To: design team
Subject: kick-off, hovering autonomous underwater robot

University teams want a robot of their own for autonomy contests and field courses: one that swims a course without a tether, stops, and looks at things. We'll build it as an experimental prototype, two a year. The budget is middling. Workshop hours are acceptable, but costs that only pay off in a series are not. Processes and suppliers are open.

**Use**
- It works in chlorinated pools, and now and then in a harbour, down to 25 m, sealed to IP68.
- It moves ahead, sideways and vertically, turns, and sets its pitch. Roll need not be driven, but it must stay upright.
- It cruises at 0.6 m/s for 90 minutes on a charge.
- It carries 1.5 kg of mission equipment under the bow. Teams change that equipment, so its weight in water varies.
- It sees ahead and below, measures depth and heading, and locates a sound source.
- Afloat, it has a radio link to the shore and shows its state to people all round the pool.

**Limits**
- At most 1.1 m long, 600 mm wide and 700 mm high, with everything fitted.
- At most 35 kg ready to dive. Two people carry it by hand, and it stands on the poolside unaided.
- The supply is 22.2 V, to suit the teams' chargers. Running power is up to 500 W, and short peaks may exceed that.
- It charges overnight without the hull being opened.

**Safety**
- Without power it rises to the surface.
- A diver can stop all propulsion with one movement of a gloved hand, whatever the software is doing.
- A standard 12 mm test finger must not reach a moving blade from any side.

Please come back with a layout, the load cases behind it, and a frank list of what still has to be tested.

# The design

I start with the loads. At 25 m the water presses with 0.25 MPa, and I size for 0.3. For drag I take 0.17 m² of frontal area and a coefficient of 1.2, since an open frame is a poor shape: 0.5 × 1000 × 0.17 × 1.2 × 0.6² = 37 N at cruise. For carrying, each end takes half of 35 kg, or 172 N.

**Which way the hull lies**

Computer, drivers and main battery share one dry housing, because every extra housing adds seals and connectors. The battery, 96 x 204 x 44, sets its bore. Hung under the rack in its straps, it passes a 226 mm bore with about 2 mm to spare at the lower corners. The tube is 236 outside and 292 long, and measures 406 over both hub covers.

Lengthwise, between the two vertical thrusters, the housing would take 406 mm of the robot's length. Crosswise it takes only the caps' 256. The crosswise layout comes out at about 960 mm, so the lengthwise one would reach 1,110 and miss the limit. Crosswise also puts both ends outside the side plates, where hands can reach the connectors.

Tube, caps and hubs are turned from 6061 and anodised. Hoop stress is 0.3 × 118 / 5 = 7 MPa. Even as an endless tube it would buckle only at 2 × 69,000 / 0.91 × (5/231)³ = 1.5 MPa. The hub cover, 6 mm thick in the middle, sees 1.24 × 0.3 × (54/6)² = 30 MPa. The caps, 12 mm thick, see about 2 × 1.24 × 0.3 × (115/12)² = 68 MPa round the hub's opening, against a yield of some 240. Water presses the caps on, so two tie rods with M5 screws need only draw them home. Each hub has twelve radial M12 ports; nineteen are used and five are spare. An inline plug behind the hub's cover lets a cable be changed without disturbing the main seals.

**Five ways to push**

Two vertical thrusters stand 556 mm apart, for heave and pitch. Two level ones at the stern are set 30° off the long axis, for surge and yaw. One lies across the bow. A sixth could drive roll, but the brief doesn't ask for it. Foam on top and weights below hold the robot upright for no power. I estimate 32 mm between the centres of buoyancy and mass, which at 10° of heel gives 29 × 9.81 × 0.032 × sin 10° = 1.6 N m.

The cross thruster sits 210 mm ahead of the middle, so 30 N from it also yaws the hull with 6.3 N m. The stern pair cancels that with 12 N each, one ahead and one astern, and their side components add to the sway.

One thruster design serves all five places; only the propeller's hand, the guard and one cable cap differ. I expect 30 N at 2,000 rpm for 0.28 N m, which is 59 W at the shaft. An ideal ducted disc of this size would need 30^1.5 / √(4 × 1000 × 0.0072) = 31 W, so the figure asks for about half of ideal. The motor is rated at 0.32 N m, so it drives the propeller without a gearbox. At 0.068 N m per ampere it draws about 4.1 A, and 6.9 A at the 0.47 N m peak, just under the driver's 7 A limit. The stern pair gives 2 × 30 × cos 30° = 52 N ahead, against 37 N of drag.

**Turning a propeller without a leak**

A lip seal on the shaft is the simple answer, but ordinary ones are made for about 0.05 MPa, and five of them would wear towards five flooded motors. I use a magnetic coupling instead. A ring of magnets on the motor pulls a second ring round through a fixed acetal wall 1.5 mm thick, so no seal moves. I estimate that it slips at 1.3 N m when warm, nearly three times the peak torque. The wet shaft runs in two flanged plastic bushes that take thrust both ways, and drilled passages rinse them.

Propellers, ducts and guards are sintered from PA12 powder. That makes twisted blades without tooling, which ten thrusters a year could never repay. It asks for blade edges 1.2 mm thick. The blades are symmetrical, so they work alike both ways. Guard openings are 11.25 mm at most, and those of the inlet ring 10.4 mm. The round hole in the guard's middle is larger, but on the propeller side it holds only the smooth cap nut.

**A frame that weighs nothing in water**

Side plates, arches, bulkheads and wing are routed from polypropylene sheet. It is slightly lighter than water. A litre of aluminium plate would weigh 1.7 kg there, and need nearly two litres more foam. The plates cradle the tube and the arches clamp it. Hand slots of 121 x 32 in the bow of each plate leave a rail 18 deep and 10 thick above them: 86 × 121 / 4 over 540 mm³ is 5 MPa, against a yield of about 30. The second person lifts by the wing: 172 × 280 / 4 over 1,430 mm³ is 8 MPa, and its two rear screws take about 143 N each.

Three blocks of rigid closed-cell foam fill the top. Seven steel plates of 0.49 kg trim the robot. Three of them hang on the payload's own threads under the bow, and one comes off for each 0.43 kg that the payload weighs in water. A steel payload of 1.5 kg weighs 1.3 kg there, so all three come off.

**Power, stopping and wiring**

A 14 Ah pack feeds the thrusters. A separate 3.4 Ah pack, in a canister below, feeds the logic, so a sagging thruster supply can't reset the computer. The kill key is a magnet that a diver pulls off against about 15 N. A reed switch then puts all five drivers to sleep through a gate, and opens two relays; either alone stops the drives. Drivers are screwed to the far cap, which the water cools, with a soft pad under each chip.

Computer, cameras, motors, magnets, connectors and sensors are bought. The beacon has ten lamps at 36°, with the compass in their middle, away from the motor currents. Most cables pass the frame in notches beside the caps. The one to the stern vertical thruster runs 30 mm above the floor, beside a skeg.

**Assembly and service**

Three thrusters and the cameras go onto the bulkheads, those between the side plates, and the stern pair onto the wing. The rack is built on the far cap, the tube slides over it, and the near cap closes it. The housing drops into its saddles, then come arches, foam, beacon and mast. For service I unplug the cables from the far hub, open the near hub's cover, part the plugs behind it, undo the near rod screws and press the far cap off with two M4 jacking screws. The far cap then draws out sideways with the whole rack.

**Where it stands against the brief**

- Size: met. About 960 mm long with its cable bends (920 over solid parts), 522 wide, 601 high.
- Mass: 29 kg by estimate, to be weighed.
- Depth and IP68: the housing has margin by calculation; every seal and bond is to be pressure-tested.
- Chlorine and salt: not shown. The anode guards only the housing, and chlorine attacks acetal, so barrels and shrouds need a soak test. The canister is bare aluminium and must be anodised.
- Movements: met by layout. Staying upright rests on the estimated 32 mm, to be checked by heeling it. Speed: to be tested, since drag and thrust are both estimates.
- Endurance: cruise takes 2 × 4.1 × 37 / 52 = 5.8 A and holding depth about 0.9 A, so 14 Ah lasts about 2 hours; the logic pack gives 3.4 / 1.3 = 2.6. To be tested.
- Payload: met, 1.5 kg, provided the trim weights are changed with it and it hangs less than 60 mm deep, with any weights that stay on; more would touch the floor.
- Sensing: two cameras, depth sensor, compass and three hydrophones are fitted; accuracy to be tested.
- Supply: met at 22.2 V. Running power is (21 + 1.3) × 22.2 = 495 W, 1% under the limit but from an estimated torque, so it's to be measured, and the running speed capped if it's over. Peaks reach about 780 W for the thrusters alone.
- Charging: met, through a socket at 3 A, in about six hours.
- Rising without power: about 0.7 kg of reserve by estimate, to be trimmed in the pool. That would leave some 200 mm of mast and the beacon's lamps above water. Radio range and visibility are to be tested.
- Diver's stop: met by design unless the one reed switch sticks, so a second in series is needed; the pull is to be tested in gloves. Test finger: met as drawn, with 0.75 mm to spare. Sintered nylon can be 0.3 mm out, and openings of 11, 11 and 11.75 mm would leave only 0.25 mm. So the guards' rings are spaced evenly: (11 + 11 + 11.75) / 3 = 11.25 mm an opening. Each printed guard is still to be gauged.
- Carrying and standing: met, at 8 MPa or less against 30, and on a base of some 650 x 290 mm.
- Cost: not costed; bought units and machining must be priced.

Some weak spots stay open. The canister's clips hang only 2 mm above the floor line, so a pebble can touch them; the side plates need feet. Threads in polypropylene wear if they're opened often, so those for the clips and side trim weights need steel inserts. The payload's two screws are opened at every change of equipment, and a stripped thread could drop it on someone's feet, so these two turn in stainless steel cross nuts, pressed into the bow bulkhead. The three foam blocks are glued together and come off as one. And all the main electronics share one housing, so a leak there ends the dive, and 0.7 litres would sink the robot; a probe near its lowest point gives warning, at which the controller must surface.

design.py (build123d, millimetres) builds the pieces and their assembly, and ends with product, the parts list, where each made piece names the folder of its shop programs. Its other words: bodies: what moves as one, the first standing still; joins: how the copies of a body hold; joints: a tree, each at 0 in the pose drawn; loose: taken away before the rest moves; cables: drawn only; order: each copy with the way it comes from, and how far; show: about six seconds of the product at work; yearly: how many are made in a year; spec: the ratings, loads, sizes and flows of such a product; drives: what moves each axis; tools: tool points with their payload. Part 1 of 4:

FILE: design.py
import functools
import math

from build123d import *


# Places are measured from the centre of the pressure housing: x toward the pods, y along the housing, z up.

# Threads and seals
FINE = 1.5  # pitch of all threads from M12 up
PITCH = {3: 0.5, 4: 0.7, 5: 0.8, 6: 1, 12: FINE, 20: FINE}
RELIEF = 2 * FINE  # the groove in which an outside thread ends
CLEAR = {3: 3.4, 4: 4.5, 5: 5.5}
SUNK_HEAD = 2.24  # head of an ISO 10642 screw, in diameters
SUNK = 0.3  # a countersunk head lies this far under a round face
GLAND = {2: (1.6, 2.7, 0.6), 2.5: (2, 3.3, 0.8), 3.5: (2.8, 4.7, 1.2)}  # O-ring cord: depth under the bore, width of the groove, rise of the lead-in
LEAD_IN = 20  # degrees, to ISO 3601-2
ENTRY, ENTRY_L = GLAND[2][2], 8  # where screws cross a bore it is this much wider, so that the O-ring passes their holes untouched
FIT, CLOSE = 0.08, 0.03  # play a side: of a sealed or glued spigot, with room for anodising and swelling, and of a register
PORT, SHORT_STUD, LONG_STUD = 12, 12, 24  # M12 x 1.5 ports; a fitting's stud in metal, and in plastic
PORT_DEPTH = SHORT_STUD + RELIEF
PLUG_BACK = 26  # a wet-mate plug's leads begin this far from its port

# Frame
KEEL = 190  # the housing's axis above the floor
PLATE_T, INNER = 10, 135
OUTER = INNER + PLATE_T
BOW_X, RAIL_Z = -408, 110
ARCH_R, ARCH_GAP = 168, 1
ARCH_LUGS = [(-129, 36), (152, 0)]  # screw, and the height of the split there
ARCH_END, ARCH_SEAT = -140, 58
ARCH_NOTCHES = (30, 60, 90, 120)
SADDLE_NOTCHES = (195, 225, 255, 285, 315)
NOTCH_R, NOTCH_W = 133.5, 10
SHOULDER_X, STERN_X = 160, 335
WINDOW = (-378, -292, -148, 45)
HANDLE = (-371, -250, 76, 32)
FINGER_Y = 104  # foam and bulkhead stand back to here behind the handles
LASHING, LANYARD = (-172, -148, 92, 6), (-182, -170)
LEAD_CLIPS, LEAD_CLIP = [(124, -93, -90), (-124, -112, 180)], (3, 1, 8, 10)  # each screw, and the way from it to its lead; bore, band, reach, width
BULKHEAD_T = 12
CROSS_NUT = (10, 12, 10)  # steel nuts across the bow bulkhead take the payload's screws: diameter, length, and the height of their middle above its lower edge
BOW_WALL_X, BOW_WALL_Z, BOW_WALL_SCREWS = -284, (-130, 75), (40, -43, -115)
STERN_WALL_X, STERN_WALL_Z, STERN_WALL_SCREWS = 136, (-125, -25), (-38, -100)
END_T, END_Z, END_SCREWS = 15, (-30, 90), (0, 55)
END_X = BOW_X - END_T
WING_Z, WING_X, WING_SCREWS = -92, 238, (256, 322)
WING_WAY, PLUG_WAY = (316, 0), 22  # the stern heave cable passes foam and wing here, in a hole that its plug goes through
SKEG_X, SKEG_Z, SKEG_SCREWS = (272, 304), -170, (280, 296)  # under the wing a skeg guards that cable, and carries its clip
SKEG_CLIP, SKEG_CLIP_X = (7, 1.2, 11, 10), 284  # bore, band, reach and width
SKEG_Y = -SKEG_CLIP[0] / 2 - SKEG_CLIP[1]
FRAME_THREAD, STERN_TUNNEL = 17, 120

# Foam
FOAM_HALF = INNER - 1
BOW_FOAM_X, BOW_FOAM_T, BOW_FOAM_STEP = (-292, -112), 35, BOW_WALL_X + BULKHEAD_T + 1
BOW_FOAM_KEEL, BOW_FOAM_GAP, BOW_FOAM_WAY = (50, 15), 3, (80, 12, 72)  # its underside before and behind the sway thruster; a cable groove's place, width and roof
DECK_LUG, DECK_LUG_ANGLE, DECK_LUG_Y = (22, 13, 10), 32, 130
BOW_FOAM_BOLTS = [(BOW_WALL_X + BULKHEAD_T / 2, y) for y in (-80, 80)]
DECK_R, DECK_INNER_R, DECK_Z = 161.5, 145, 158
DECK_WELL, DECK_NOTCH = 64, (78, 7)
STERN_FOAM_X, STERN_FOAM_Z = (128, 380), 30
STERN_FOAM_BREAK, STERN_FOAM_STEP, STERN_FOAM_TIP_Z = 225, 205, -75
STERN_BAY = (220, 150, 0)  # under the stern duct the tunnel widens to a bay: its place, diameter and roof
STERN_FOAM_BOLTS = [(308, y) for y in (-30, 30)]
FOAM_WELL, BOW_FOAM_GRIP = 17, 17
INSERT_R, INSERT_L, INSERT_HOLE = 10, 24, 20.2

# Pressure housing
TUBE_R, TUBE_BORE_R, TUBE_HALF = 118, 113, 146
CAP_R, CAP_T, CAP_SPIGOT, CAP_SKIRT_R = 128, 12, 22, 105
CAP_SEALS = (-11.5, -18.5)
JACK_R = 116  # two M4 screws, turned in here against the tube's end, press the cap off
HUB_R, HUB_H, HUB_BORE_R, HUB_SEAT_R, HUB_SPIGOT = 67, 41, 53, 58, 10
HUB_FLANGE_R, HUB_FLANGE_T, HUB_SCREW_R, HUB_SEAL = 78, 5, 73, -6.5
HUB_LIP_R, HUB_LIP_T = 41, 6
ROD_X, ROD_R, ROD_THREAD, ROD_DRAW = 47, 5, 26, 0.5  # two rods end short of the near hub; their screws, threaded to the head, catch before the seals touch, and draw both caps home
ROD_HALF = TUBE_HALF + CAP_T - HUB_SPIGOT - ROD_DRAW / 2
PORT_Z, PORT_SEAT_R, PORT_SPOT, PORT_ANGLES = 23, 65.5, 20, range(15, 360, 30)
PORT_Y = TUBE_HALF + CAP_T + PORT_Z
COVER_T, COVER_SPIGOT, COVER_SEAL, COVER_SCREW_R = 4, 8, -6, 60.5
PRY_NOTCH = (12, 1.5)  # two under the cover's rim, for a screwdriver

# Rack, boards and thruster battery
TRAY_Z, TRAY_T, TRAY_HALF, TRAY_Y = -50, 2, 82, (-123, 87)
TRAY_ARM, TRAY_CORNER, TRAY_LIP, TRAY_LIP_HALF = 58, 6, 26, 60
TRAY_WALL, TRAY_WALL_Y = 24, (TRAY_Y[0] + 14, TUBE_HALF - 1)
BLOCK, BLOCK_L, BLOCK_SCREWS = 20, 34, [(-5.5, 8), (5.5, 27)]  # a block joins each wall to the far cap; its side screws, above its axis and from the cap
TRAY_SCREW = (TRAY_HALF - TRAY_T - BLOCK / 2, -37)
RACK_FOOT_T, RACK_FOOT_BORE_R, RACK_FOOT_SCREWS = 8, 100, [(x, -68) for x in (-54, 54)]  # the screws stand clear of the battery's sides
BATTERY, BATTERY_PAD_T, STOP_W = (96, 204, 44), 2, 30
BATTERY_Y = TRAY_Y[0] + TRAY_T + RACK_FOOT_T + BATTERY[1] / 2
LINER_T, LINER_W, LINER_H = 1, 25, 44  # wider than the strap, so that no cut edge reaches the battery
STOP_Y = BATTERY_Y + BATTERY[1] / 2 + BATTERY_PAD_T
STRAP_T, STRAP_W, STRAP_SCREW_X, STRAP_END, STRAP_Y = 1, 20, 62, 70, (-70, 5)
STRAP_HALF, STRAP_H = BATTERY[0] / 2 + LINER_T, BATTERY[2] + BATTERY_PAD_T + LINER_T
BOARD_T, BOARD_CORNER, BOARD_Z, STANDOFF_D = 1.6, 4, TRAY_Z + 8, 4.2
POWER_BOARD, POWER_Y, POWER_HOLES = (156, 72), 68, [(x, y) for x in (-73, 73) for y in (-31, 31)]
CONTROL_BOARD, CONTROL_Y, CONTROL_HOLES = (156, 48), 5, [(x, y) for x in (-73, 73) for y in (-19, 19)]
COMPUTER, COMPUTER_Y, COMPUTER_HOLES = (95.89, 90.17), -68, [(-42.86, -40), (-42.86, 40), (42.86, -37.47), (42.86, 36.2)]  # PC/104
DRIVER_BOARD, DRIVER_R, DRIVER_HOLES = (46, 34), 79, [(-18.5, 0), (18.5, 0)]
PAD_W, PAD_T, BOARD_STOP_T = 16, 1, 0.8  # each driver is screwed down on two steel stops, which set the squeeze of the soft pad under its chip
DRIVER_ANGLES = (135, 180, 90, 45, 0)
CHIP, CHIP_AT, SINK_W, SINK_H, SINK_FINS = (5, 7, 1), (-1.5, 3), 7, 6, 3
DRIVER_PLUGS = {"motor": (0, -9.5), "supply": (-12.5, 11.5), "signal": (13, 12.5)}
POWER_PLUGS = {"drivers": [(-38, 29), (-58, 29), (-13, 29), (38, 29), (58, 29)], "battery": (12, 29), "thermistor": (26, 31), "charge": (-24, -29), "logic": (-56, -30),
               "link": (-44, -30), "kill": (56, -30), "computer": (36, -30), "control": (18, -30)}
CONTROL_PLUGS = {"drivers": [(-34, 18), (-58, 18), (-6, 18), (40, 18), (58, 18)], "supply": (18, 17), "beacon": (-12, -17), "depth": (-54, -17),
                 "hydrophones": [(8, -18), (22, -18), (56, -18)], "computer": (-32, -17), "leak": (40, -18)}
COMPUTER_PLUGS = {"supply": (33, 28), "control": (-33, 30), "forward camera": (-4, 30), "down camera": (30, -10), "mast": (-20, 10), "service": (-30, -16), "fan": (34, -26)}
COMPUTER_H, FUSES_AT, LEAK_AT = 14, [(5, 11), (19, 11)], (0, -104)
FAN, FAN_T, FAN_BORE, FAN_PITCH, FAN_AT = 40, 10, 37.4, 32, (2, -18)

# Thruster: z along the shaft from the middle of the clamp, toward the propeller
BARREL_R, NECK_R, FRONT_R = 28, 25, 24.5
BARREL_REAR, BARREL_STEP, BARREL_FRONT = -82, 26, 90
REAR_BORE_R, MOTOR_BORE_R, FRONT_BORE_R, WEB = 24, 20.5, 21.5, (14, 18)
MOTOR_R, MOTOR_L, MOTOR_BOSS_R, MOTOR_SCREW_R, MOTOR_PLUG = 20, 70, 8, 13, (16, 10, 18)
SHAFT_R, PIN_D, PIN_L, CUP_PIN_Z, HUB_PIN_Z, PROP_PIN_Z = 4, 3, 12, 21.5, 56, 108
CUP_R, CUP_HUB, CUP_SLOT, CUP_FLOOR, CUP_END = 19.5, 19, (3.2, 4.3, 0.8), (30, 33), 62.5  # the slot's width, depth and lead-in
SPANNER_D, SPANNER_R = 4, 11  # a pin spanner holds the cup by two holes while its screw is turned
MAGNET_Z, MAGNET_L, OUTER_MAGNET, INNER_MAGNET = 42, 20, (14, 16.5), (7, 11)  # the cup's wall is the outer ring's yoke, and keeps its flux out of the barrel
MAGNET_SHOULDER = 1  # the outer ring is pushed home on a shoulder in the cup
SHROUD_R, SHROUD_BORE_R, SHROUD_Z, SHROUD_SEAL = 13.2, 11.7, (37, 64, 76), 67
NOSE_Z, BUSH_R, BUSH_FLANGE = (66, 100), 5, 1
FLUSH_D, FLUSH_R, FLUSH_Z = 3, 8.5, 93  # water enters the nose's side, passes the inner bush and the magnet, and is flung out behind the propeller's hub
FLUSH_IN, FLUSH_OUT, FLOOD_D = (60, 180, 300), (0, 120, 240), 2  # a cross hole floods the room between the bushes
END_FLOAT, WASHER_T = 1, 1.6  # at rest the magnets hold the rotor in the middle of its float, of which washer, sintered hub, pin holes and swelling take 0.8 at worst
PROP_Z, PROP_R, PROP_PITCH, BLADES = (NOSE_Z[1] + BUSH_FLANGE + END_FLOAT / 2 + WASHER_T, 131), 49.5, 78, 5
BLADE = [(8, 15, 4.5), (20, 27, 3.6), (30, 35, 3), (40, 39, 2.4), (46, 36, 2.1), (51, 24, 2)]  # radius, chord, thickness
BLADE_EDGE_R = 0.6  # both edges of a blade are round, and thick enough for the nylon powder to form them
SHAFT_RUN_R, SHAFT_SHOULDER, SHAFT_END = SHAFT_R - 0.02, PROP_Z[1], 140
DUCT_R, DUCT_BORE_R, DUCT_Z = 58, 51, (76, 142)
STRUT_Z, STRUT_ANGLES, STRUT_SEAT_R = 83, (90, 210, 330), 54.5
INLET_RING, INLET_RIB, INLET_RIB_ANGLES = (10, 3), (8, 3), (30, 150, 270)  # depth and thickness of the ring and ribs that keep fingers out of the inlet
GUARD_T, GUARD_RINGS, GUARD_RIBS, GUARD_BAR, GUARD_SCREW_R = 4, (11, 24.75, 38.5), 8, 2.5, 54.6
GUARD_DEEP = 3  # the web reaches this far into the duct
SIDE_GUARD_R, SIDE_GUARD_LUG_R, SIDE_GUARD_LUG_ANGLE = 67, 72, 130
PLUG_SPIGOT, PLUG_SCREW, PLUG_SEAL, PLUG_ANGLES = 16, 5, 10.5, (30, 150, 270)
CABLE_CAP_H, CABLE_BORE, MOTOR_CABLE, ARCHED_CABLE = 18, 7.2, 6, 7
POTTING_R, POTTING_H, CAP_ROOM_R = 8, 14, 13  # the jacket ends in the potting; the cores' slack lies round the motor's plug, in the hollow cap
STERN_CAP_H, STERN_CAP_WELL, STERN_PORT_Z, STERN_PORT_SEAT_R = 25, (8, 19), -12, 26  # the stern heave cable leaves its cap sideways, clear of the floor; the well's radius and depth
CLAMP_R, CLAMP_W, CLAMP_H, CLAMP_STEM, CLAMP_FOOT, CLAMP_SCREW_X, CLAMP_WASHER_T = 30, 20, 62, (-16, 4), (48, 12), 40, 2
CLAMP_SLIT, CLAMP_JAW, PINCH_Y = 6, (24, -38), -29.5  # the pinch screw lies in line with the band, and pulls it without bending it
DOG, DOG_SEAT, DOG_SCREW_L = (2.5, 2), (2.6, 1.8), 16  # a set screw's dog stands in a seat in the barrel, which can't slide or turn even if the band goes slack
DOG_Z, DOG_WAY = 6, 22  # it goes up through the clamp's foot, beside the pinch screw
BOW_HEAVE = (BOW_WALL_X - CLAMP_H, 0, -30)
SWAY = (BOW_WALL_X + BULKHEAD_T + CLAMP_H, DUCT_Z[1] - OUTER, 0)
STERN_HEAVE = (STERN_WALL_X + BULKHEAD_T + CLAMP_H, 0, -62)
STERN_CABLE_Z = STERN_HEAVE[2] + BARREL_REAR + STERN_PORT_Z
POD, POD_ANGLE = (291, 138, WING_Z + CLAMP_H), 30

# Cameras and logic battery, in tubes of one size
CAN_R, CAN_BORE_R, PORT_CAP_T, PORT_CAP_SCREW_X = 25, 21, 12, 17
CAMERA_L, CAMERA_SEAT, WINDOW_T = 84, 64, 6
DOWEL_D, DOWEL_L, DOWEL_SEAT, DOWEL_R, DOWEL_ANGLES = 3, 12, 8, 18, (20, 160)  # two dowels clock the camera in its body, with the lower edge of its view toward y
CAN_ANGLES = (25, 155, 270)  # uneven, so that a tube goes onto its cap one way only
GAS_ROOM, GAS_GROOVE = (17, 3), (10, 1.3)  # a recess and two cross grooves in the cap's end keep the way to the relief valve open, however hard the battery bears on it
CUSHION_T, CUSHION_GAP = 3, 2  # sponge rings keep cameras, logic battery and radio seated
SLEEVE_L, SLEEVE_BORE_R = 16, 17  # a sleeve behind each camera and the logic battery keeps room for its plug and the slack of its lead
CONTENT_Z, CAMERA_PLUG, BATTERY_PLUG = PLUG_SPIGOT + SLEEVE_L + CUSHION_GAP, (14, 7, 8), (5.5, 10, 12)
FORWARD_CAMERA = (BOW_WALL_X, -90, -85)
DOWN_CAMERA, DOWN_CAMERA_TOP = (BOW_HEAVE[0], 80, -95), -55
COLLAR_R, COLLAR_W, COLLAR_Z = 26.5, 6, DOWN_CAMERA_TOP - PORT_CAP_T - DOWN_CAMERA[2] - CLAMP_W / 2  # the down camera hangs on its clamp by this collar
CANISTER_X, CANISTER_L, CANISTER_Z = 40, 186, -160
CLIP_X, CLIP_REACH, CLIP_W, CLIP_T, CLIP_LINER = (110, 195), 36, 15, 1, 1.8
CANISTER_Y = -OUTER - CAN_R - CLIP_LINER - CLIP_T
TRIM, TRIM_AT, TRIM_PITCH, TRIM_COUNTS = (104, 60, 10), (260, -142), 36, (1, 3)  # inside the near and the far plate
BOW_TRIM_COUNT = 3  # under the bow bulkhead, on the payload's two threads: one comes off for each 0.43 kg that the payload weighs in water

# Beacon: z from the top of the bridge
BRIDGE_W, BRIDGE_T, BRIDGE_LEG, BRIDGE_WINDOW, BRIDGE_SCREWS = 66, 4, 22, (36, 65, 77.5), [(x, 148) for x in (-24, 24)]
CLINCH_D, SHADE_T, BEACON_SPIGOT_R = {4: 5.4, 5: 6.4}, 1, 18
BEACON_R, BEACON_H, BEACON_FLANGE_R, BEACON_FOOT_H, BEACON_FLANGE_T = 44, 97, 48, 35, 4
BEACON_SEAT_R, BEACON_SEAL, BEACON_THREAD, BEACON_THREAD_Z, BEACON_FLOOR = 40.5, 41, 78, (56, 66), 52
BEACON_GLAND, BEACON_VENT = 1.65, (5, 25)  # the cover is turned by hand, so its ring is squeezed less; the hole that lets the air out of the foot, and its height
BEACON_SCREW_R, BEACON_POST_R, BEACON_POST_H, BEACON_ROOF = 26, 19, 20, 7
BEACON_BOARD_R, LEDS, LED_LEG_R, LED_RISE, COMPASS_W = 28.5, 10, 26, 3, 12
BEACON_SOCKET = (-14, 0)  # under the board and off its middle, so that the lamps' current stays away from the compass

# Mast
MAST_X, MAST_R, MAST_Z, MAST_H, MAST_CONE, MAST_TOP_R = -495, 30, 185, 111, 20, 20.5
DISC_R, DISC_T, DISC_X, DISC_BORE = 52, 14, -484, 44.4
MAST_SEAT_R, MAST_SEAL, MAST_THREAD, MAST_THREAD_Z, MAST_ROOM = 22, 3, 42, (13, 23), 84
MAST_PLUG_R, MAST_PLUG_H = 26, 34
MAST_TUBE_R, MAST_TUBE_BORE_R, MAST_TUBE_L, MAST_TUBE_SEAT = 12.5, 9, 135, 91
MAST_TUBE_SPIGOT_R, MAST_TUBE_SPIGOT = 12, 18
POST_X, POST_R = -450, 10
POST_END_R, POST_FOOT, POST_SEAT, POST_CROSS = 9.5, 26, 12, (12, 6)  # its ends in the foot and in the disc, and the cross screws through them
FOOT_Z, FOOT_W, FOOT_REACH, FOOT_SCREWS = (-28, 50), 30, 45, (30, -15)

# Sensors and kill switch
SENSOR_Y, SENSOR_Z, SENSOR_R, SENSOR_L, SENSOR_THREAD = 60, 140, 18, 42, 20
SENSOR_NECK_R, SENSOR_HEX = 10.5, (19, 8)
TRANSDUCER = (13, 14)
BRACKET_T, BRACKET_W, BRACKET_Z, BRACKET_SCREWS = 12, 40, 58, [(y, 74) for y in (-10, 10)]
SWITCH, SWITCH_T, SWITCH_CORNERS, SWITCH_CORNER_R = (-222, -122), 8, [(-24, 16), (24, 16), (-6, -48)], 10
KEY_R, KEY_H, KEY_SEAT, KEY_RECESS, KEY_GROOVE = 19, 14, 3, 38.4, (16, 5, 9)
REED_L, REED_THREAD, SWITCH_BOSS_R = 38, SWITCH_T - KEY_SEAT + PLATE_T, 10
KEY_MAGNET, KEEPER = (20, 3), (13, 24, 1)
HYDROPHONE_STERN, HYDROPHONE_BOW = (283, -179), (-322, -165)
HOLDER_R, HOLDER_T, HOLDER_REACH, HYDROPHONE_L = 13, 12, 18, 38
SERVICE, SERVICE_CLIP = (170, -124), (16, 1.4, 16, 12)  # the service lead passes the near plate here; bore, band, reach and width of the clip for its socket
SERVICE_SCREW = (322, -62)  # under the wing
TIE_X = (-318, -352)

UP = (Align.CENTER, Align.CENTER, Align.MIN)
DOWN = (Align.CENTER, Align.CENTER, Align.MAX)


def polar(r, angle):
    return r * math.cos(math.radians(angle)), r * math.sin(math.radians(angle))


def facing(point, way):
    """The place of a hole or screw whose mouth looks that way."""
    return Location(Plane(origin=point, z_dir=way))


def on_circle(r, z, count, start=0, way=1):
    return [facing((*polar(r, start + 360 * k / count), z), (0, 0, way)) for k in range(count)]


def radial(r, z, angles):
    return [facing((*polar(r, a), z), (*polar(1, a), 0)) for a in angles]


def bored(d, depth):
    Cylinder(d / 2, depth, align=DOWN, mode=Mode.SUBTRACT)


def tapped(m, depth):
    """A blind thread, with three pitches of its core hole beyond it."""
    bored(m, depth)
    bored(m - PITCH[m], depth + 3 * PITCH[m])


def tap_all(threads):
    for m, depth, places in threads:
        with Locations(*places):
            tapped(m, depth)


def countersunk(m, depth):
    bored(CLEAR[m], depth)
    mouth = SUNK_HEAD * m / 2 + SUNK
    Cone(m / 2, mouth, mouth - m / 2, align=DOWN, mode=Mode.SUBTRACT)


def outline(*corners):
    """A flat outline; a third number rounds that corner."""
    with BuildSketch() as sketch:
        Polygon(*[c[:2] for c in corners], align=None)
        for x, y, *radius in corners:
            if radius:
                fillet(sketch.vertices().sort_by_distance((x, y, 0))[0], radius[0])
    return sketch.sketch


def half_section(*corners):
    """The half section (r, z) of a round piece; a third number chamfers that corner, or rounds it if negative."""
    with BuildSketch(Plane.XZ) as sketch:
        Polygon(*[c[:2] for c in corners], align=None)
        for r, z, *size in corners:
            if size:
                corner = sketch.vertices().sort_by_distance((r, z, 0))[0]
                chamfer(corner, size[0]) if size[0] > 0 else fillet(corner, -size[0])
    return sketch.sketch


def groove(bore_r, z, cord, depth=None):
    """The corners of an O-ring groove, from z upward, on a spigot that goes into that bore."""
    root, width = bore_r - (depth or GLAND[cord][0]), GLAND[cord][1]
    return [(bore_r - FIT, z), (root, z), (root, z + width), (bore_r - FIT, z + width)]


def lead_in(bore_r, z, way, cord):
    """The corners of the cone that squeezes an O-ring into a bore, from its mouth at z, that way along z."""
    rise = GLAND[cord][2]
    return [(bore_r + rise, z), (bore_r, z + way * rise / math.tan(math.radians(LEAD_IN)))]


def stepped_bore(bore_r, z, way):
    """The corners of a cap's seat, from its mouth at z, that way: the wider entry with the screw holes, and the lead-in behind them."""
    return [(bore_r + ENTRY, z, 0.5), *lead_in(bore_r, z + way * ENTRY_L, way, 2)]


def stepped_spigot(bore_r):
    """The corners of a cap's spigot for such a seat, from its shoulder up."""
    entry, seat, step = bore_r + ENTRY - FIT, bore_r - FIT, ENTRY_L - 0.2
    return [(entry, 0), (entry, step, 0.3), (seat, step), *groove(bore_r, PLUG_SEAL, 2), (seat, PLUG_SPIGOT, 0.8)]


def beside_pod(x, offset):
    """The y at x of a line that runs that far inboard of the far pod's axis."""
    return POD[1] - (x - POD[0]) * math.tan(math.radians(POD_ANGLE)) - offset / math.cos(math.radians(POD_ANGLE))


# Hole patterns that two pieces share
def pod_place(side):
    along = polar(1, 180 - side * POD_ANGLE)
    return Location(Plane(origin=(POD[0], side * POD[1], POD[2]), x_dir=(-along[1], along[0], 0), z_dir=(*along, 0)))


CLAMP_FEET = [facing((x, CLAMP_FOOT[1] - CLAMP_H, 0), (0, 1, 0)) for x in (-CLAMP_SCREW_X, CLAMP_SCREW_X)]
PINCH = facing((CLAMP_JAW[0], PINCH_Y, 0), (1, 0, 0))
DOG_HOLE = facing((0, -CLAMP_H, DOG_Z), (0, -1, 0))
DOG_THREAD = DOG_HOLE * Pos(0, 0, -DOG_WAY)
BARREL_DOG_SEATS = [facing((0, -NECK_R, z), (0, -1, 0)) for z in (-DOG_Z, DOG_Z)]  # the clamp goes on either way round
CAMERA_DOG_SEAT = facing((0, CAN_R, COLLAR_Z + CLAMP_W / 2 + DOG_Z), (0, 1, 0))
CAMERA_DOWELS = [facing((*polar(DOWEL_R, a), CAMERA_SEAT), (0, 0, -1)) for a in DOWEL_ANGLES]
WALL_SCREWS = [(BOW_WALL_X + BULKHEAD_T / 2, z) for z in BOW_WALL_SCREWS] + [(STERN_WALL_X + BULKHEAD_T / 2, z) for z in STERN_WALL_SCREWS]
SIDE_GUARD_LUGS = [polar(SIDE_GUARD_LUG_R, SIDE_GUARD_LUG_ANGLE + a) for a in (0, 180)]
CLIP_SCREWS = [(x, CANISTER_Z + CLIP_REACH) for x in CLIP_X]
TRIM_SCREWS = [(TRIM_AT[0] + s * TRIM_PITCH / 2, TRIM_AT[1]) for s in (-1, 1)]
SIDE_PLATE_THREADS = {4: [(SWAY[0] + x, SWAY[2] + z) for x, z in SIDE_GUARD_LUGS] + [(SWITCH[0] + x, SWITCH[1] + z) for x, z in SWITCH_CORNERS]
                      + [(x, z) for x, z, _ in LEAD_CLIPS], 5: CLIP_SCREWS + TRIM_SCREWS}
SIDE_PLATE_EDGE = ([facing((BOW_X, z, PLATE_T / 2), (-1, 0, 0)) for z in END_SCREWS] + [facing((x, z, PLATE_T / 2), (0, 1, 0)) for x, z in ARCH_LUGS]
                   + [facing((x, WING_Z - PLATE_T, PLATE_T / 2), (0, 1, 0)) for x in WING_SCREWS])
ARCH_SEATS = [facing((x, z + ARCH_SEAT, PLATE_T / 2), (0, 1, 0)) for x, z in ARCH_LUGS]
BOW_WALL_THREADS = [p for s in (-CLAMP_SCREW_X, CLAMP_SCREW_X) for p in ((BOW_HEAVE[1] + s, BOW_HEAVE[2]), (SWAY[1], SWAY[2] + s), (DOWN_CAMERA[1] + s, DOWN_CAMERA[2]))]
BOW_WALL_CAMERA = [(FORWARD_CAMERA[1] + s, FORWARD_CAMERA[2]) for s in (-PORT_CAP_SCREW_X, PORT_CAP_SCREW_X)]
PAYLOAD_NUTS = [(s * TRIM_PITCH / 2, BOW_WALL_Z[0] + CROSS_NUT[2]) for s in (-1, 1)]
PAYLOAD_HOLES = [facing((s * TRIM_PITCH / 2, BOW_WALL_Z[0], BULKHEAD_T / 2), (0, -1, 0)) for s in (-1, 1)]
BOW_WALL_EDGE = ([facing((s * INNER, z, BULKHEAD_T / 2), (s, 0, 0)) for s in (-1, 1) for z in BOW_WALL_SCREWS]
                 + [facing((y, BOW_WALL_Z[1], BULKHEAD_T / 2), (0, 1, 0)) for _, y in BOW_FOAM_BOLTS])
STERN_WALL_THREADS = [(s, STERN_HEAVE[2]) for s in (-CLAMP_SCREW_X, CLAMP_SCREW_X)]
STERN_WALL_EDGE = [facing((s * INNER, z, BULKHEAD_T / 2), (s, 0, 0)) for s in (-1, 1) for z in STERN_WALL_SCREWS]
END_PLATE_SCREWS = [(s * (INNER + PLATE_T / 2), z) for s in (-1, 1) for z in END_SCREWS]
END_PLATE_FITTINGS = [(0, z) for z in FOOT_SCREWS] + [(SENSOR_Y + y, z) for y, z in BRACKET_SCREWS]
WING_HOLES = [(x, s * (INNER + PLATE_T / 2)) for s in (-1, 1) for x in WING_SCREWS]
WING_SKEG_HOLES = [Pos(x, SKEG_Y - PLATE_T / 2, PLATE_T) for x in SKEG_SCREWS]
SKEG_EDGE = [facing((x, WING_Z - PLATE_T, PLATE_T / 2), (0, 1, 0)) for x in SKEG_SCREWS]
SKEG_THREAD = (SKEG_CLIP_X, STERN_CABLE_Z + SKEG_CLIP[2])
POD_SCREWS = [tuple((pod_place(s) * foot).position)[:2] for s in (-1, 1) for foot in CLAMP_FEET]
DRIVERS = [Location(Plane(origin=(*polar(DRIVER_R, 180 - a), 0), x_dir=(*polar(1, 270 - a), 0), z_dir=(0, 0, -1))) for a in DRIVER_ANGLES]
CAP_THREADS = [(4, 6.5, on_circle(HUB_SCREW_R, CAP_T, 6, 30)),
               (3, 6.5, [d * Pos(x, y) for d in DRIVERS for x, y in DRIVER_HOLES]), (4, 7.1, [facing((s * TRAY_SCREW[0], TRAY_SCREW[1], 0), (0, 0, -1)) for s in (-1, 1)])]
CAP_JACKS = on_circle(JACK_R, CAP_T, 2, 90)
HUB_HOLES = on_circle(HUB_SCREW_R, HUB_FLANGE_T, 6, 30)
HUB_LIP_HOLES = on_circle(ROD_X, HUB_LIP_T - HUB_SPIGOT, 2)
HUB_PORTS = radial(PORT_SEAT_R, PORT_Z, PORT_ANGLES)
HUB_THREADS = on_circle(COVER_SCREW_R, HUB_H, 4, 30)
COVER_HOLES = on_circle(COVER_SCREW_R, COVER_T, 4, 30)
TRAY_POSTS = [(x, y + at) for holes, at in ((POWER_HOLES, POWER_Y), (CONTROL_HOLES, CONTROL_Y), (COMPUTER_HOLES, COMPUTER_Y)) for x, y in holes]
TRAY_WALL_HOLES = [facing((s * TRAY_HALF, TUBE_HALF - along, TRAY_SCREW[1] + up - TRAY_Z), (s, 0, 0)) for s in (-1, 1) for up, along in BLOCK_SCREWS]
BLOCK_THREADS = [facing((BLOCK / 2, up, along), (1, 0, 0)) for up, along in BLOCK_SCREWS]
FAN_HOLES = [(x * FAN_PITCH / 2, y * FAN_PITCH / 2) for x in (-1, 1) for y in (-1, 1)]
TRAY_LIP_HOLES = [facing((x, TRAY_Y[0], z - TRAY_Z), (0, -1, 0)) for x, z in RACK_FOOT_SCREWS]
STRAP_SCREWS = [(s * STRAP_SCREW_X, y) for y in STRAP_Y for s in (-1, 1)]
MOTOR_HOLES = on_circle(MOTOR_SCREW_R, WEB[1], 3, 90)
BARREL_CAP_HOLES = radial(BARREL_R, BARREL_REAR + PLUG_SCREW, PLUG_ANGLES)
BARREL_STRUT_HOLES = radial(FRONT_R, STRUT_Z, STRUT_ANGLES)
SHAFT_PINS = [facing((SHAFT_R, 0, z), (1, 0, 0)) for z in (HUB_PIN_Z, PROP_PIN_Z)]
ROTOR_PIN = facing((INNER_MAGNET[0], 0, HUB_PIN_Z), (1, 0, 0))
SPANNER_HOLES = on_circle(SPANNER_R, CUP_FLOOR[0], 2, 90, way=-1)
CABLE_CAP_THREADS = radial(REAR_BORE_R + ENTRY, PLUG_SCREW, PLUG_ANGLES)
STERN_PORT = facing((0, STERN_PORT_SEAT_R, STERN_PORT_Z), (0, 1, 0))
NOSE_THREADS = radial(FRONT_BORE_R + ENTRY, STRUT_Z, STRUT_ANGLES)
FLUSH_MOUTHS, FLOOD_HOLES = radial(FRONT_R, FLUSH_Z, FLUSH_IN), radial(FRONT_BORE_R + ENTRY, STRUT_Z, (0, 180))
FLUSH_INLETS, FLUSH_OUTLETS = [[facing((*polar(FLUSH_R, a), NOSE_Z[0]), (0, 0, -1)) for a in angles] for angles in (FLUSH_IN, FLUSH_OUT)]
CAN_HOLES = radial(CAN_R, PLUG_SCREW, CAN_ANGLES)
CANISTER_HOLES = CAN_HOLES + [Pos(0, 0, CANISTER_L) * Rot(0, 180, 0) * p for p in CAN_HOLES]
PORT_CAP_THREADS = radial(CAN_BORE_R + ENTRY, PLUG_SCREW, CAN_ANGLES)
PORT_CAP_MOUNTS = on_circle(PORT_CAP_SCREW_X, -PORT_CAP_T, 2, way=-1)
BEACON_HOLES = on_circle(BEACON_SCREW_R, BEACON_FOOT_H, 4, 45, way=-1)
BEACON_VENT_HOLE = facing((0, -BEACON_FLANGE_R, BEACON_VENT[1]), (0, -1, 0))
BEACON_POSTS = on_circle(BEACON_POST_R, BEACON_FLOOR, 3, 0)
LED_ANGLES = [360 * k / LEDS for k in range(LEDS)]
LED_LEGS = [tuple((Rot(0, 0, a) * Pos(LED_LEG_R, y)).position)[:2] for a in LED_ANGLES for y in (-1.27, 1.27)]
BRIDGE_NUTS = [facing((x, s * (INNER - BRIDGE_T), z - DECK_Z), (0, -s, 0)) for s in (-1, 1) for x, z in BRIDGE_SCREWS]
FOOT_THREADS = [facing((0, z, FOOT_W / 2), (1, 0, 0)) for z in FOOT_SCREWS]
FOOT_POST = facing((POST_X - END_X, FOOT_Z[1], FOOT_W / 2), (0, 1, 0))
FOOT_CROSS = Pos(POST_X - END_X, FOOT_Z[1] - POST_FOOT + POST_CROSS[0], FOOT_W)
DISC_CROSS, DISC_CROSS_L = facing((DISC_R, 0, POST_SEAT - DISC_T - POST_CROSS[1]), (1, 0, 0)), 36
POST_L = MAST_Z - DISC_T + POST_SEAT - FOOT_Z[1] + POST_FOOT
POST_THREADS = [facing((0, -POST_END_R, POST_CROSS[0]), (0, -1, 0)), facing((POST_END_R, 0, POST_L - POST_CROSS[1]), (1, 0, 0))]
HOLDER_THREAD = facing((0, -HOLDER_REACH, HOLDER_T / 2), (0, -1, 0))
PINCH_THREAD = PINCH * Pos(0, 0, CLAMP_STEM[1] - CLAMP_JAW[0])
BLIND_THREADS = {  # size, depth, places
    "side plate": [(5, FRAME_THREAD, SIDE_PLATE_EDGE)], "bow bulkhead": [(5, FRAME_THREAD, BOW_WALL_EDGE)], "stern bulkhead": [(5, FRAME_THREAD, STERN_WALL_EDGE)],
    "clamp": [(4, 15.5, [PINCH_THREAD])], "end cap": CAP_THREADS, "hub": [(4, 9.5, HUB_THREADS)], "cable cap": [(3, 8, CABLE_CAP_THREADS)], "nose": [(3, 9, NOSE_THREADS)],
    "port cap": [(3, 8, PORT_CAP_THREADS), (4, 9.5, PORT_CAP_MOUNTS)], "beacon body": [(4, 8.5, BEACON_HOLES), (3, 7, BEACON_POSTS)],
    "mast foot": [(5, 11.5, FOOT_THREADS)], "hydrophone holder": [(4, 11, [HOLDER_THREAD])], "skeg": [(5, FRAME_THREAD, SKEG_EDGE)]}


# Frame
def make_side_plate():
    (_, left), (_, right) = ARCH_LUGS
    with BuildPart() as plate:
        with BuildSketch():
            add(outline((BOW_X, -155, 8), (-380, -155, 8), (-368, -KEEL, 14), (305, -KEEL, 22), (STERN_X, WING_Z - PLATE_T, 3), (SHOULDER_X, WING_Z - PLATE_T, 12),
                        (SHOULDER_X, right, 1), (-TUBE_R, right), (-TUBE_R, left), (ARCH_END, left, 3.2), (ARCH_END, RAIL_Z, 4), (-388, RAIL_Z, 14), (BOW_X, END_Z[1], 6)))
            Circle(TUBE_R, mode=Mode.SUBTRACT)
            with Locations(*[Rot(0, 0, a) * Pos(NOTCH_R - NOTCH_W, 0) for a in SADDLE_NOTCHES]):
                SlotCenterToCenter(2 * NOTCH_W, NOTCH_W, mode=Mode.SUBTRACT)
            x0, x1, z0, z1 = WINDOW
            add(outline((x0 + 22, z0, 12), (x1, z0, 10), (x1, z1, 10), (x0, z1, 16), (x0, z0 + 36, 16)), mode=Mode.SUBTRACT)
            for x0, x1, z, width in (HANDLE, LASHING):
                with Locations(((x0 + x1) / 2, z)):
                    SlotOverall(x1 - x0, width, mode=Mode.SUBTRACT)
            with Locations((SWAY[0], SWAY[2])):
                Circle(DUCT_R + 0.5, mode=Mode.SUBTRACT)
            for d, places in [(CLEAR[5], WALL_SCREWS), (CLEAR[4], (HYDROPHONE_STERN, HYDROPHONE_BOW)), (PLUG_WAY, [SERVICE]), (2 * SWITCH_BOSS_R + 0.5, [SWITCH]), (8, [LANYARD]),
                              *SIDE_PLATE_THREADS.items()]:
                with Locations(*places):
                    Circle(d / 2, mode=Mode.SUBTRACT)
        extrude(amount=PLATE_T)
        tap_all(BLIND_THREADS["side plate"])
    return plate.part


def make_arch():
    (x0, left), (x1, right) = ARCH_LUGS
    with BuildPart() as arch:
        with BuildSketch():
            Circle(ARCH_R)
            Circle(TUBE_R, mode=Mode.SUBTRACT)
            add(outline((ARCH_END + ARCH_GAP, left + ARCH_GAP, 4), (0, left + ARCH_GAP), (0, right + ARCH_GAP), (2 * ARCH_R, right + ARCH_GAP), (2 * ARCH_R, right + ARCH_SEAT),
                        (x1 - 7.5, right + ARCH_SEAT, 3.2), (x1 - 7.5, 2 * ARCH_R), (x0 + 7.5, 2 * ARCH_R), (x0 + 7.5, left + ARCH_SEAT, 3.2), (ARCH_END + ARCH_GAP, left + ARCH_SEAT)), mode=Mode.INTERSECT)
            with Locations(*[Rot(0, 0, a) * Pos(NOTCH_R - NOTCH_W, 0) for a in ARCH_NOTCHES]):
                SlotCenterToCenter(2 * NOTCH_W, NOTCH_W, mode=Mode.SUBTRACT)
            with Locations(*BRIDGE_SCREWS):
                Circle(CLEAR[5] / 2, mode=Mode.SUBTRACT)
        extrude(amount=PLATE_T)
        with Locations(*ARCH_SEATS):
            bored(CLEAR[5], ARCH_SEAT)
    return arch.part


def make_end_plate():
    low, high = END_Z
    with BuildPart() as plate:
        with BuildSketch():
            with Locations((0, (low + high) / 2)):
                RectangleRounded(2 * OUTER, high - low, 4)
            with Locations((-72, 22), (72, 22)):  # water passes here
                RectangleRounded(80, 56, 14, mode=Mode.SUBTRACT)
            with Locations(*END_PLATE_SCREWS, *END_PLATE_FITTINGS):
                Circle(CLEAR[5] / 2, mode=Mode.SUBTRACT)
        extrude(amount=END_T)
    return plate.part


def make_bow_bulkhead():
    (low, high), fingers = BOW_WALL_Z, HANDLE[2] - HANDLE[3] / 2 - 4
    half = [(INNER, low, 2), (INNER, fingers, 2), (FINGER_Y + 12, fingers, 12), (FINGER_Y - 4, high, 4)]
    with BuildPart() as wall:
        with BuildSketch():
            add(outline(*half, *[(-y, z, r) for y, z, r in half[::-1]]))
            with Locations((-68, 14), (68, 14)):
                RectangleRounded(76, 56, 14, mode=Mode.SUBTRACT)
            with Locations((-15, -85)):
                RectangleRounded(70, 40, 14, mode=Mode.SUBTRACT)
            for d, places in ((5, BOW_WALL_THREADS), (CLEAR[4], BOW_WALL_CAMERA), (PORT_SPOT, [FORWARD_CAMERA[1:]]), (CROSS_NUT[0], PAYLOAD_NUTS)):
                with Locations(*places):
                    Circle(d / 2, mode=Mode.SUBTRACT)
        extrude(amount=BULKHEAD_T)
        tap_all(BLIND_THREADS["bow bulkhead"])
        with Locations(*PAYLOAD_HOLES):
            bored(CLEAR[5], FRAME_THREAD)
    return wall.part


def make_stern_bulkhead():
    low, high = STERN_WALL_Z
    with BuildPart() as wall:
        with BuildSketch():
            with Locations((0, (low + high) / 2)):
                RectangleRounded(2 * INNER, high - low, 2)
            with Locations((-82, (low + high) / 2), (82, (low + high) / 2)):
                RectangleRounded(48, 66, 14, mode=Mode.SUBTRACT)
            with Locations(*STERN_WALL_THREADS):
                Circle(5 / 2, mode=Mode.SUBTRACT)
        extrude(amount=BULKHEAD_T)
        tap_all(BLIND_THREADS["stern bulkhead"])
    return wall.part


def make_wing():
    half = [(WING_X, 184, 8), (308, 192, 14), (331, 170, 20), (356, 104, 40), (STERN_FOAM_X[1] - 2, 16, 10)]
    with BuildPart() as wing:
        with BuildSketch():
            add(outline(*[(x, -y, r) for x, y, r in half], *half[::-1]))
            with Locations(STERN_HEAVE[:2]):
                Circle(STERN_TUNNEL / 2, mode=Mode.SUBTRACT)
            for d, places in ((CLEAR[5], WING_HOLES + STERN_FOAM_BOLTS + POD_SCREWS), (PLUG_WAY, [WING_WAY]), (5, [SERVICE_SCREW])):
                with Locations(*places):
                    Circle(d / 2, mode=Mode.SUBTRACT)
        extrude(amount=PLATE_T)
        with Locations(*WING_SKEG_HOLES):
            countersunk(5, PLATE_T)
    return wing.part


def make_skeg():
    (x0, x1), top = SKEG_X, WING_Z - PLATE_T
    with BuildPart() as skeg:
        with BuildSketch():
            add(outline((x0, SKEG_Z, 10), (x1, SKEG_Z, 10), (x1, top, 1), (x0, top, 1)))
            with Locations(SKEG_THREAD):
                Circle(4 / 2, mode=Mode.SUBTRACT)
        extrude(amount=PLATE_T)
        tap_all(BLIND_THREADS["skeg"])
    return skeg.part


def make_clamp():
    (half, foot), (back, front), (face, low) = CLAMP_FOOT, CLAMP_STEM, CLAMP_JAW
    with BuildPart() as clamp:
        with BuildSketch() as profile:
            Circle(CLAMP_R)
            add(outline((-half, -CLAMP_H, 1), (half, -CLAMP_H, 1), (half, foot - CLAMP_H, 3), (front, foot - CLAMP_H, 5), (front, 0), (back, 0), (back, foot - CLAMP_H, 6), (-half, foot - CLAMP_H, 3)))
            add(outline((front + CLAMP_SLIT, low, 1), (face, low, 1), (face, 0), (front + CLAMP_SLIT, 0)))
            fillet(profile.vertices().sort_by_distance((back, -CLAMP_R, 0))[0], 10)
            fillet(profile.vertices().sort_by_distance((face, low / 2, 0))[0], 4)
            Circle(NECK_R + CLOSE, mode=Mode.SUBTRACT)
            with Locations((front, low)):
                Rectangle(CLAMP_SLIT, -low, align=Align.MIN, mode=Mode.SUBTRACT)
        extrude(amount=CLAMP_W / 2, both=True)
        with Locations(*CLAMP_FEET):
            bored(CLEAR[5], foot)
        with Locations(PINCH):
            bored(CLEAR[4], face - front - CLAMP_SLIT)
        with Locations(DOG_HOLE):
            bored(CLEAR[4], DOG_WAY)
        with Locations(DOG_THREAD):
            bored(4, CLAMP_H - DOG_WAY)
        tap_all(BLIND_THREADS["clamp"])
    return clamp.part


# Foam
def bow_foam_profile():
    """It lies on the bulkhead, and vaults the sway thruster behind it."""
    (x0, x1), (before, behind), seat, step = BOW_FOAM_X, BOW_FOAM_KEEL, BOW_WALL_Z[1], BOW_FOAM_STEP
    with BuildSketch(Plane.XZ) as profile:
        add(outline((x0, seat), (step, seat), (step, before), (SWAY[0], before), (SWAY[0], behind), (x1, behind), (x1, seat + BOW_FOAM_T), (x0, seat + BOW_FOAM_T)))
        Circle(TUBE_R + BOW_FOAM_GAP, mode=Mode.SUBTRACT)
        with Locations((SWAY[0], SWAY[2])):
            Circle(DUCT_R + BOW_FOAM_GAP, mode=Mode.SUBTRACT)
    return profile.sketch


def bow_foam_plan():
    (x0, x1), fingers = BOW_FOAM_X, HANDLE[1] + 4
    half = [(x0, FINGER_Y, 12), (fingers, FINGER_Y, 14), (fingers, FOAM_HALF, 12), (x1, FOAM_HALF, 4)]
    with BuildSketch() as plan:
        add(outline(*[(x, -y, r) for x, y, r in half], *half[::-1]))
        with Locations(BOW_HEAVE[:2]):
            Circle(DUCT_R + BOW_FOAM_GAP, mode=Mode.SUBTRACT)
    return plan.sketch


def make_bow_foam():
    y, width, roof = BOW_FOAM_WAY
    with BuildPart() as foam:
        extrude(bow_foam_profile(), INNER, both=True)
        extrude(bow_foam_plan(), KEEL, both=True, mode=Mode.INTERSECT)
        with Locations((SWAY[0], y, roof)):
            Box(2 * KEEL, width, roof, align=DOWN, mode=Mode.SUBTRACT)
        with Locations(*[(x, y, BOW_WALL_Z[1] + BOW_FOAM_T) for x, y in BOW_FOAM_BOLTS]):
            bored(FOAM_WELL, BOW_FOAM_T - BOW_FOAM_GRIP)
            bored(CLEAR[5], BOW_FOAM_T)
    return foam.part


def centre_foam_profile():
    bow, far = BOW_WALL_Z[1] + BOW_FOAM_T, 2 * DECK_R
    with BuildSketch(Plane.XZ) as profile:
        Circle(DECK_R)
        Circle(DECK_INNER_R, mode=Mode.SUBTRACT)  # the gap over the housing is a cable way
        Polygon((-far, bow), (0, bow), (0, STERN_FOAM_Z), (far, STERN_FOAM_Z), (far, DECK_Z), (-far, DECK_Z), align=None, mode=Mode.INTERSECT)
    return profile.sketch


def deck_notches():
    """Room for the legs of the bridge."""
    with BuildSketch() as notches:
        with Locations((0, -FOAM_HALF - DECK_NOTCH[1]), (0, FOAM_HALF + DECK_NOTCH[1])):
            RectangleRounded(DECK_NOTCH[0], 4 * DECK_NOTCH[1], 6)
    return notches.sketch


def make_centre_foam():
    with BuildPart() as foam:
        extrude(centre_foam_profile(), FOAM_HALF, both=True)
        extrude(deck_notches(), DECK_Z, mode=Mode.SUBTRACT)
        with Locations((0, 0, DECK_Z)):
            bored(DECK_WELL, DECK_Z)
        with Locations((*STERN_HEAVE[:2], DECK_Z)):
            bored(STERN_TUNNEL, DECK_Z)
    return foam.part

def stern_foam_profile():
    x0, x1 = STERN_FOAM_X
    with BuildSketch(Plane.XZ) as profile:
        with BuildLine():
            Polyline((x1, STERN_FOAM_TIP_Z), (x1, WING_Z), (STERN_FOAM_STEP, WING_Z), (STERN_FOAM_STEP, STERN_WALL_Z[1]), (x0, STERN_WALL_Z[1]), (x0, STERN_FOAM_Z), (STERN_FOAM_BREAK, STERN_FOAM_Z))
            TangentArc((STERN_FOAM_BREAK, STERN_FOAM_Z), (x1, STERN_FOAM_TIP_Z), tangent=(1, 0))
        make_face()
    return profile.sketch


def stern_foam_plan():
    x0, x1 = STERN_FOAM_X
    clear = DUCT_R + 3
    corner = POD[0] + (beside_pod(POD[0], clear) - FOAM_HALF) / math.tan(math.radians(POD_ANGLE))
    half = [(x0, FOAM_HALF, 4), (corner, FOAM_HALF, 30), (x1, beside_pod(x1, clear), 12)]
    return outline(*[(x, -y, r) for x, y, r in half], *half[::-1])


def make_stern_foam():
    with BuildPart() as foam:
        extrude(stern_foam_profile(), INNER, both=True)
        extrude(stern_foam_plan(), KEEL, both=True, mode=Mode.INTERSECT)
        with Locations((*STERN_HEAVE[:2], STERN_FOAM_Z)):
            bored(STERN_TUNNEL, KEEL)
        with Locations((STERN_BAY[0], 0, STERN_BAY[2])):
            bored(STERN_BAY[1], KEEL)
        with Locations((*WING_WAY, STERN_FOAM_Z)):
            bored(PLUG_WAY, KEEL)
        with Locations(*[(x, y, WING_Z) for x, y in STERN_FOAM_BOLTS]):
            Cylinder(INSERT_HOLE / 2, INSERT_L, align=UP, mode=Mode.SUBTRACT)
    return foam.part


def make_deck_lug():
    """An eye for lashing lines, glued to the deck."""
    length, height, thickness = DECK_LUG
    with BuildPart() as lug:
        with BuildSketch():
            add(outline((-length / 2, -1), (length / 2, -1), (length / 2 - 3, height, 4), (3 - length / 2, height, 4)))
            with Locations((0, -DECK_R)):
                Circle(DECK_R, mode=Mode.SUBTRACT)
            with Locations((0, height / 2)):
                Circle(5 / 2, mode=Mode.SUBTRACT)
        extrude(amount=thickness)
    return lug.part


def make_foam_insert():
    with BuildPart() as insert:
        revolve(half_section((2.5, 0), (INSERT_R, 0, 0.5), (INSERT_R, INSERT_L, 1), (2.5, INSERT_L)))
    return insert.part


# Pressure housing
def make_housing_tube():
    with BuildPart() as tube:
        revolve(half_section(*lead_in(TUBE_BORE_R, -TUBE_HALF, 1, 3.5)[::-1], (TUBE_R, -TUBE_HALF, 0.5), (TUBE_R, TUBE_HALF, 0.5), *lead_in(TUBE_BORE_R, TUBE_HALF, -1, 3.5)))
    return tube.part


def make_tie_rod():
    with BuildPart() as rod:
        revolve(half_section((0, -ROD_HALF), (ROD_R, -ROD_HALF, 0.5), (ROD_R, ROD_HALF, 0.5), (0, ROD_HALF)))
        tap_all([(5, ROD_THREAD, [facing((0, 0, s * ROD_HALF), (0, 0, s)) for s in (-1, 1)])])
    return rod.part


def make_end_cap():
    spigot = TUBE_BORE_R - FIT
    with BuildPart() as cap:
        revolve(half_section((CAP_SKIRT_R, -CAP_SPIGOT, 0.5), (spigot, -CAP_SPIGOT, 1), *groove(TUBE_BORE_R, CAP_SEALS[1], 3.5), *groove(TUBE_BORE_R, CAP_SEALS[0], 3.5), (spigot, 0),
                             (CAP_R, 0, 0.5), (CAP_R, CAP_T, 0.8), *lead_in(HUB_SEAT_R, CAP_T, -1, 2.5), (HUB_SEAT_R, 0, 0.5), (CAP_SKIRT_R, 0, -3)))
        with Locations(*CAP_JACKS):
            bored(4, CAP_T)
        tap_all(BLIND_THREADS["end cap"])
    return cap.part


def make_hub():
    spigot, lip = HUB_SEAT_R - FIT, HUB_LIP_T - HUB_SPIGOT
    with BuildPart() as hub:
        revolve(half_section((HUB_LIP_R, -HUB_SPIGOT, 1), (spigot, -HUB_SPIGOT, 0.8), *groove(HUB_SEAT_R, HUB_SEAL, 2.5), (spigot, 0), (HUB_FLANGE_R, 0, 0.5),
                             (HUB_FLANGE_R, HUB_FLANGE_T, 0.5), (HUB_R, HUB_FLANGE_T, -1), (HUB_R, HUB_H, 0.5), *lead_in(HUB_BORE_R, HUB_H, -1, 2.5), (HUB_BORE_R, lip), (HUB_LIP_R, lip, 1)))
        with Locations(*HUB_LIP_HOLES):
            bored(CLEAR[5], HUB_LIP_T)
        with Locations(*HUB_HOLES):
            bored(CLEAR[4], HUB_FLANGE_T)
        tap_all(BLIND_THREADS["hub"])
        with Locations(*HUB_PORTS):
            Cylinder(PORT_SPOT / 2, HUB_R - PORT_SEAT_R, align=UP, mode=Mode.SUBTRACT)
            bored(PORT, PORT_SEAT_R - HUB_BORE_R + 1)
    return hub.part


def make_hub_cover():
    spigot = HUB_BORE_R - FIT
    with BuildPart() as cover:
        revolve(half_section((0, -COVER_SPIGOT), (spigot, -COVER_SPIGOT, 0.8), *groove(HUB_BORE_R, COVER_SEAL, 2.5), (spigot, 0), (HUB_R, 0, 0.5), (HUB_R, COVER_T, 0.5), (0, COVER_T)))
        with Locations((0, 0, -COVER_SPIGOT)):
            Cylinder(46, COVER_SPIGOT - 2, align=UP, mode=Mode.SUBTRACT)
        with PolarLocations(HUB_R, 2):
            Cylinder(PRY_NOTCH[0] / 2, PRY_NOTCH[1], align=UP, mode=Mode.SUBTRACT)
        with Locations(*COVER_HOLES):
            bored(CLEAR[4], COVER_T)
    return cover.part


# Rack
def bent_strip(points, thickness, plane):
    """The section of a sheet bent along that centre line, with an inner radius of one thickness."""
    with BuildSketch(plane) as sketch:
        with BuildLine():
            FilletPolyline(*points, radius=1.5 * thickness)
        trace(line_width=thickness)
    return sketch.sketch


def make_rack_tray():
    (start, end), near, side, mid = TRAY_WALL_Y, TRAY_Y[0] + TRAY_T / 2, TRAY_HALF - TRAY_T / 2, -TRAY_T / 2
    with BuildPart() as tray:
        extrude(bent_strip([(-side, TRAY_WALL), (-side, mid), (side, mid), (side, TRAY_WALL)], TRAY_T, Plane.XZ.offset(-start)), end - start, dir=(0, 1, 0))
        extrude(bent_strip([(near, -TRAY_LIP), (near, mid), (start, mid)], TRAY_T, Plane.YZ), TRAY_LIP_HALF, both=True)
        with BuildSketch():
            with Locations((0, TUBE_HALF)):
                RectangleRounded(2 * TRAY_ARM, 2 * (TUBE_HALF - TRAY_Y[1]), TRAY_CORNER)
            with Locations(*TRAY_POSTS):
                Circle(STANDOFF_D / 2)
            with Locations(*STRAP_SCREWS):
                Circle(CLINCH_D[4] / 2)  # for a self-clinching nut M4
        extrude(amount=-TRAY_T, mode=Mode.SUBTRACT)
        extrude(bent_strip([(0, mid), (STOP_Y - mid, mid), (STOP_Y - mid, -TRAY_LIP)], TRAY_T, Plane.YZ), STOP_W / 2, both=True)
        with Locations(*TRAY_WALL_HOLES, *TRAY_LIP_HOLES):
            bored(CLEAR[4], TRAY_T)
    return tray.part


def make_rack_block():
    with BuildPart() as block:
        Box(BLOCK, BLOCK, BLOCK_L, align=UP)
        Hole(CLEAR[4] / 2)
        with Locations(*BLOCK_THREADS):
            bored(4, BLOCK)
    return block.part


def make_rack_foot():
    """A full ring, which holds the rack's free end in the tube whichever way up it lies."""
    sill = TRAY_Z - 2 * TRAY_T - 1
    with BuildSketch() as window:
        Circle(RACK_FOOT_BORE_R)
        with Locations((0, sill)):
            Rectangle(2 * TUBE_R, 2 * TUBE_R, align=(Align.CENTER, Align.MIN), mode=Mode.INTERSECT)
        fillet(window.vertices().group_by(Axis.Y)[0], 6)
    with BuildPart() as foot:
        with BuildSketch():
            Circle(TUBE_BORE_R - 0.3)
            add(window.sketch, mode=Mode.SUBTRACT)
            for d, places in ((4, RACK_FOOT_SCREWS), (3, [LEAK_AT])):
                with Locations(*places):
                    Circle(d / 2, mode=Mode.SUBTRACT)
        extrude(amount=RACK_FOOT_T)
    return foot.part


def make_battery_strap():
    top, side, bottom, end = -STRAP_T / 2, STRAP_HALF + STRAP_T / 2, -STRAP_H - STRAP_T / 2, STRAP_END
    with BuildPart() as strap:
        extrude(bent_strip([(-end, top), (-side, top), (-side, bottom), (side, bottom), (side, top), (end, top)], STRAP_T, Plane.XZ), STRAP_W / 2, both=True)
        with Locations((-STRAP_SCREW_X, 0), (STRAP_SCREW_X, 0)):
            bored(CLEAR[4], STRAP_T)
    return strap.part


def make_strap_liner():
    with BuildPart() as liner:
        with BuildSketch(Plane.XZ):
            add(outline((-STRAP_HALF, 0, STRAP_T), (STRAP_HALF, 0, STRAP_T), (STRAP_HALF, LINER_H), (-STRAP_HALF, LINER_H)))
            with Locations((0, LINER_T)):
                Rectangle(BATTERY[0], LINER_H, align=(Align.CENTER, Align.MIN), mode=Mode.SUBTRACT)
        extrude(amount=LINER_W / 2, both=True)
    return liner.part


def make_stop_liner():
    with BuildPart() as liner:
        Box(STOP_W, STRAP_W, BATTERY_PAD_T, align=UP)
    return liner.part


def make_battery_pad():
    with BuildPart() as pad:
        with BuildSketch():
            RectangleRounded(BATTERY[0] - 4, BATTERY[1] - 6, 4)
        extrude(amount=BATTERY_PAD_T)
    return pad.part


def drilled_sheet(size, holes, thickness):
    with BuildPart() as sheet:
        with BuildSketch():
            RectangleRounded(*size, BOARD_CORNER)
            with Locations(*holes):
                Circle(3.2 / 2, mode=Mode.SUBTRACT)
        extrude(amount=thickness)
    return sheet.part


def make_power_board():
    with BuildPart() as board:
        add(drilled_sheet(POWER_BOARD, POWER_HOLES, BOARD_T))
        with Locations(*[(x, y, BOARD_T) for x, y in FUSES_AT]):
            bored(2.4, BOARD_T)  # for the pegs of the fuse holders
    return board.part


def make_controller_board():
    return drilled_sheet(CONTROL_BOARD, CONTROL_HOLES, BOARD_T)


def make_driver_board():
    return drilled_sheet(DRIVER_BOARD, DRIVER_HOLES, BOARD_T)


def make_driver_chip():
    with BuildPart() as chip:
        Box(*CHIP, align=UP)
    return chip.part


def make_heat_sink():
    fin = SINK_W / (2 * SINK_FINS - 1)
    with BuildPart() as sink:
        Box(SINK_W, SINK_W, SINK_H, align=UP)
        with Locations((0, 0, fin)), GridLocations(2 * fin, 0, SINK_FINS - 1, 1):
            Box(fin, SINK_W, SINK_H, align=UP, mode=Mode.SUBTRACT)
    return sink.part


def make_thermal_pad():
    with BuildPart() as pad:
        with BuildSketch():
            RectangleRounded(PAD_W, DRIVER_BOARD[1], 2)
        extrude(amount=PAD_T)
    return pad.part
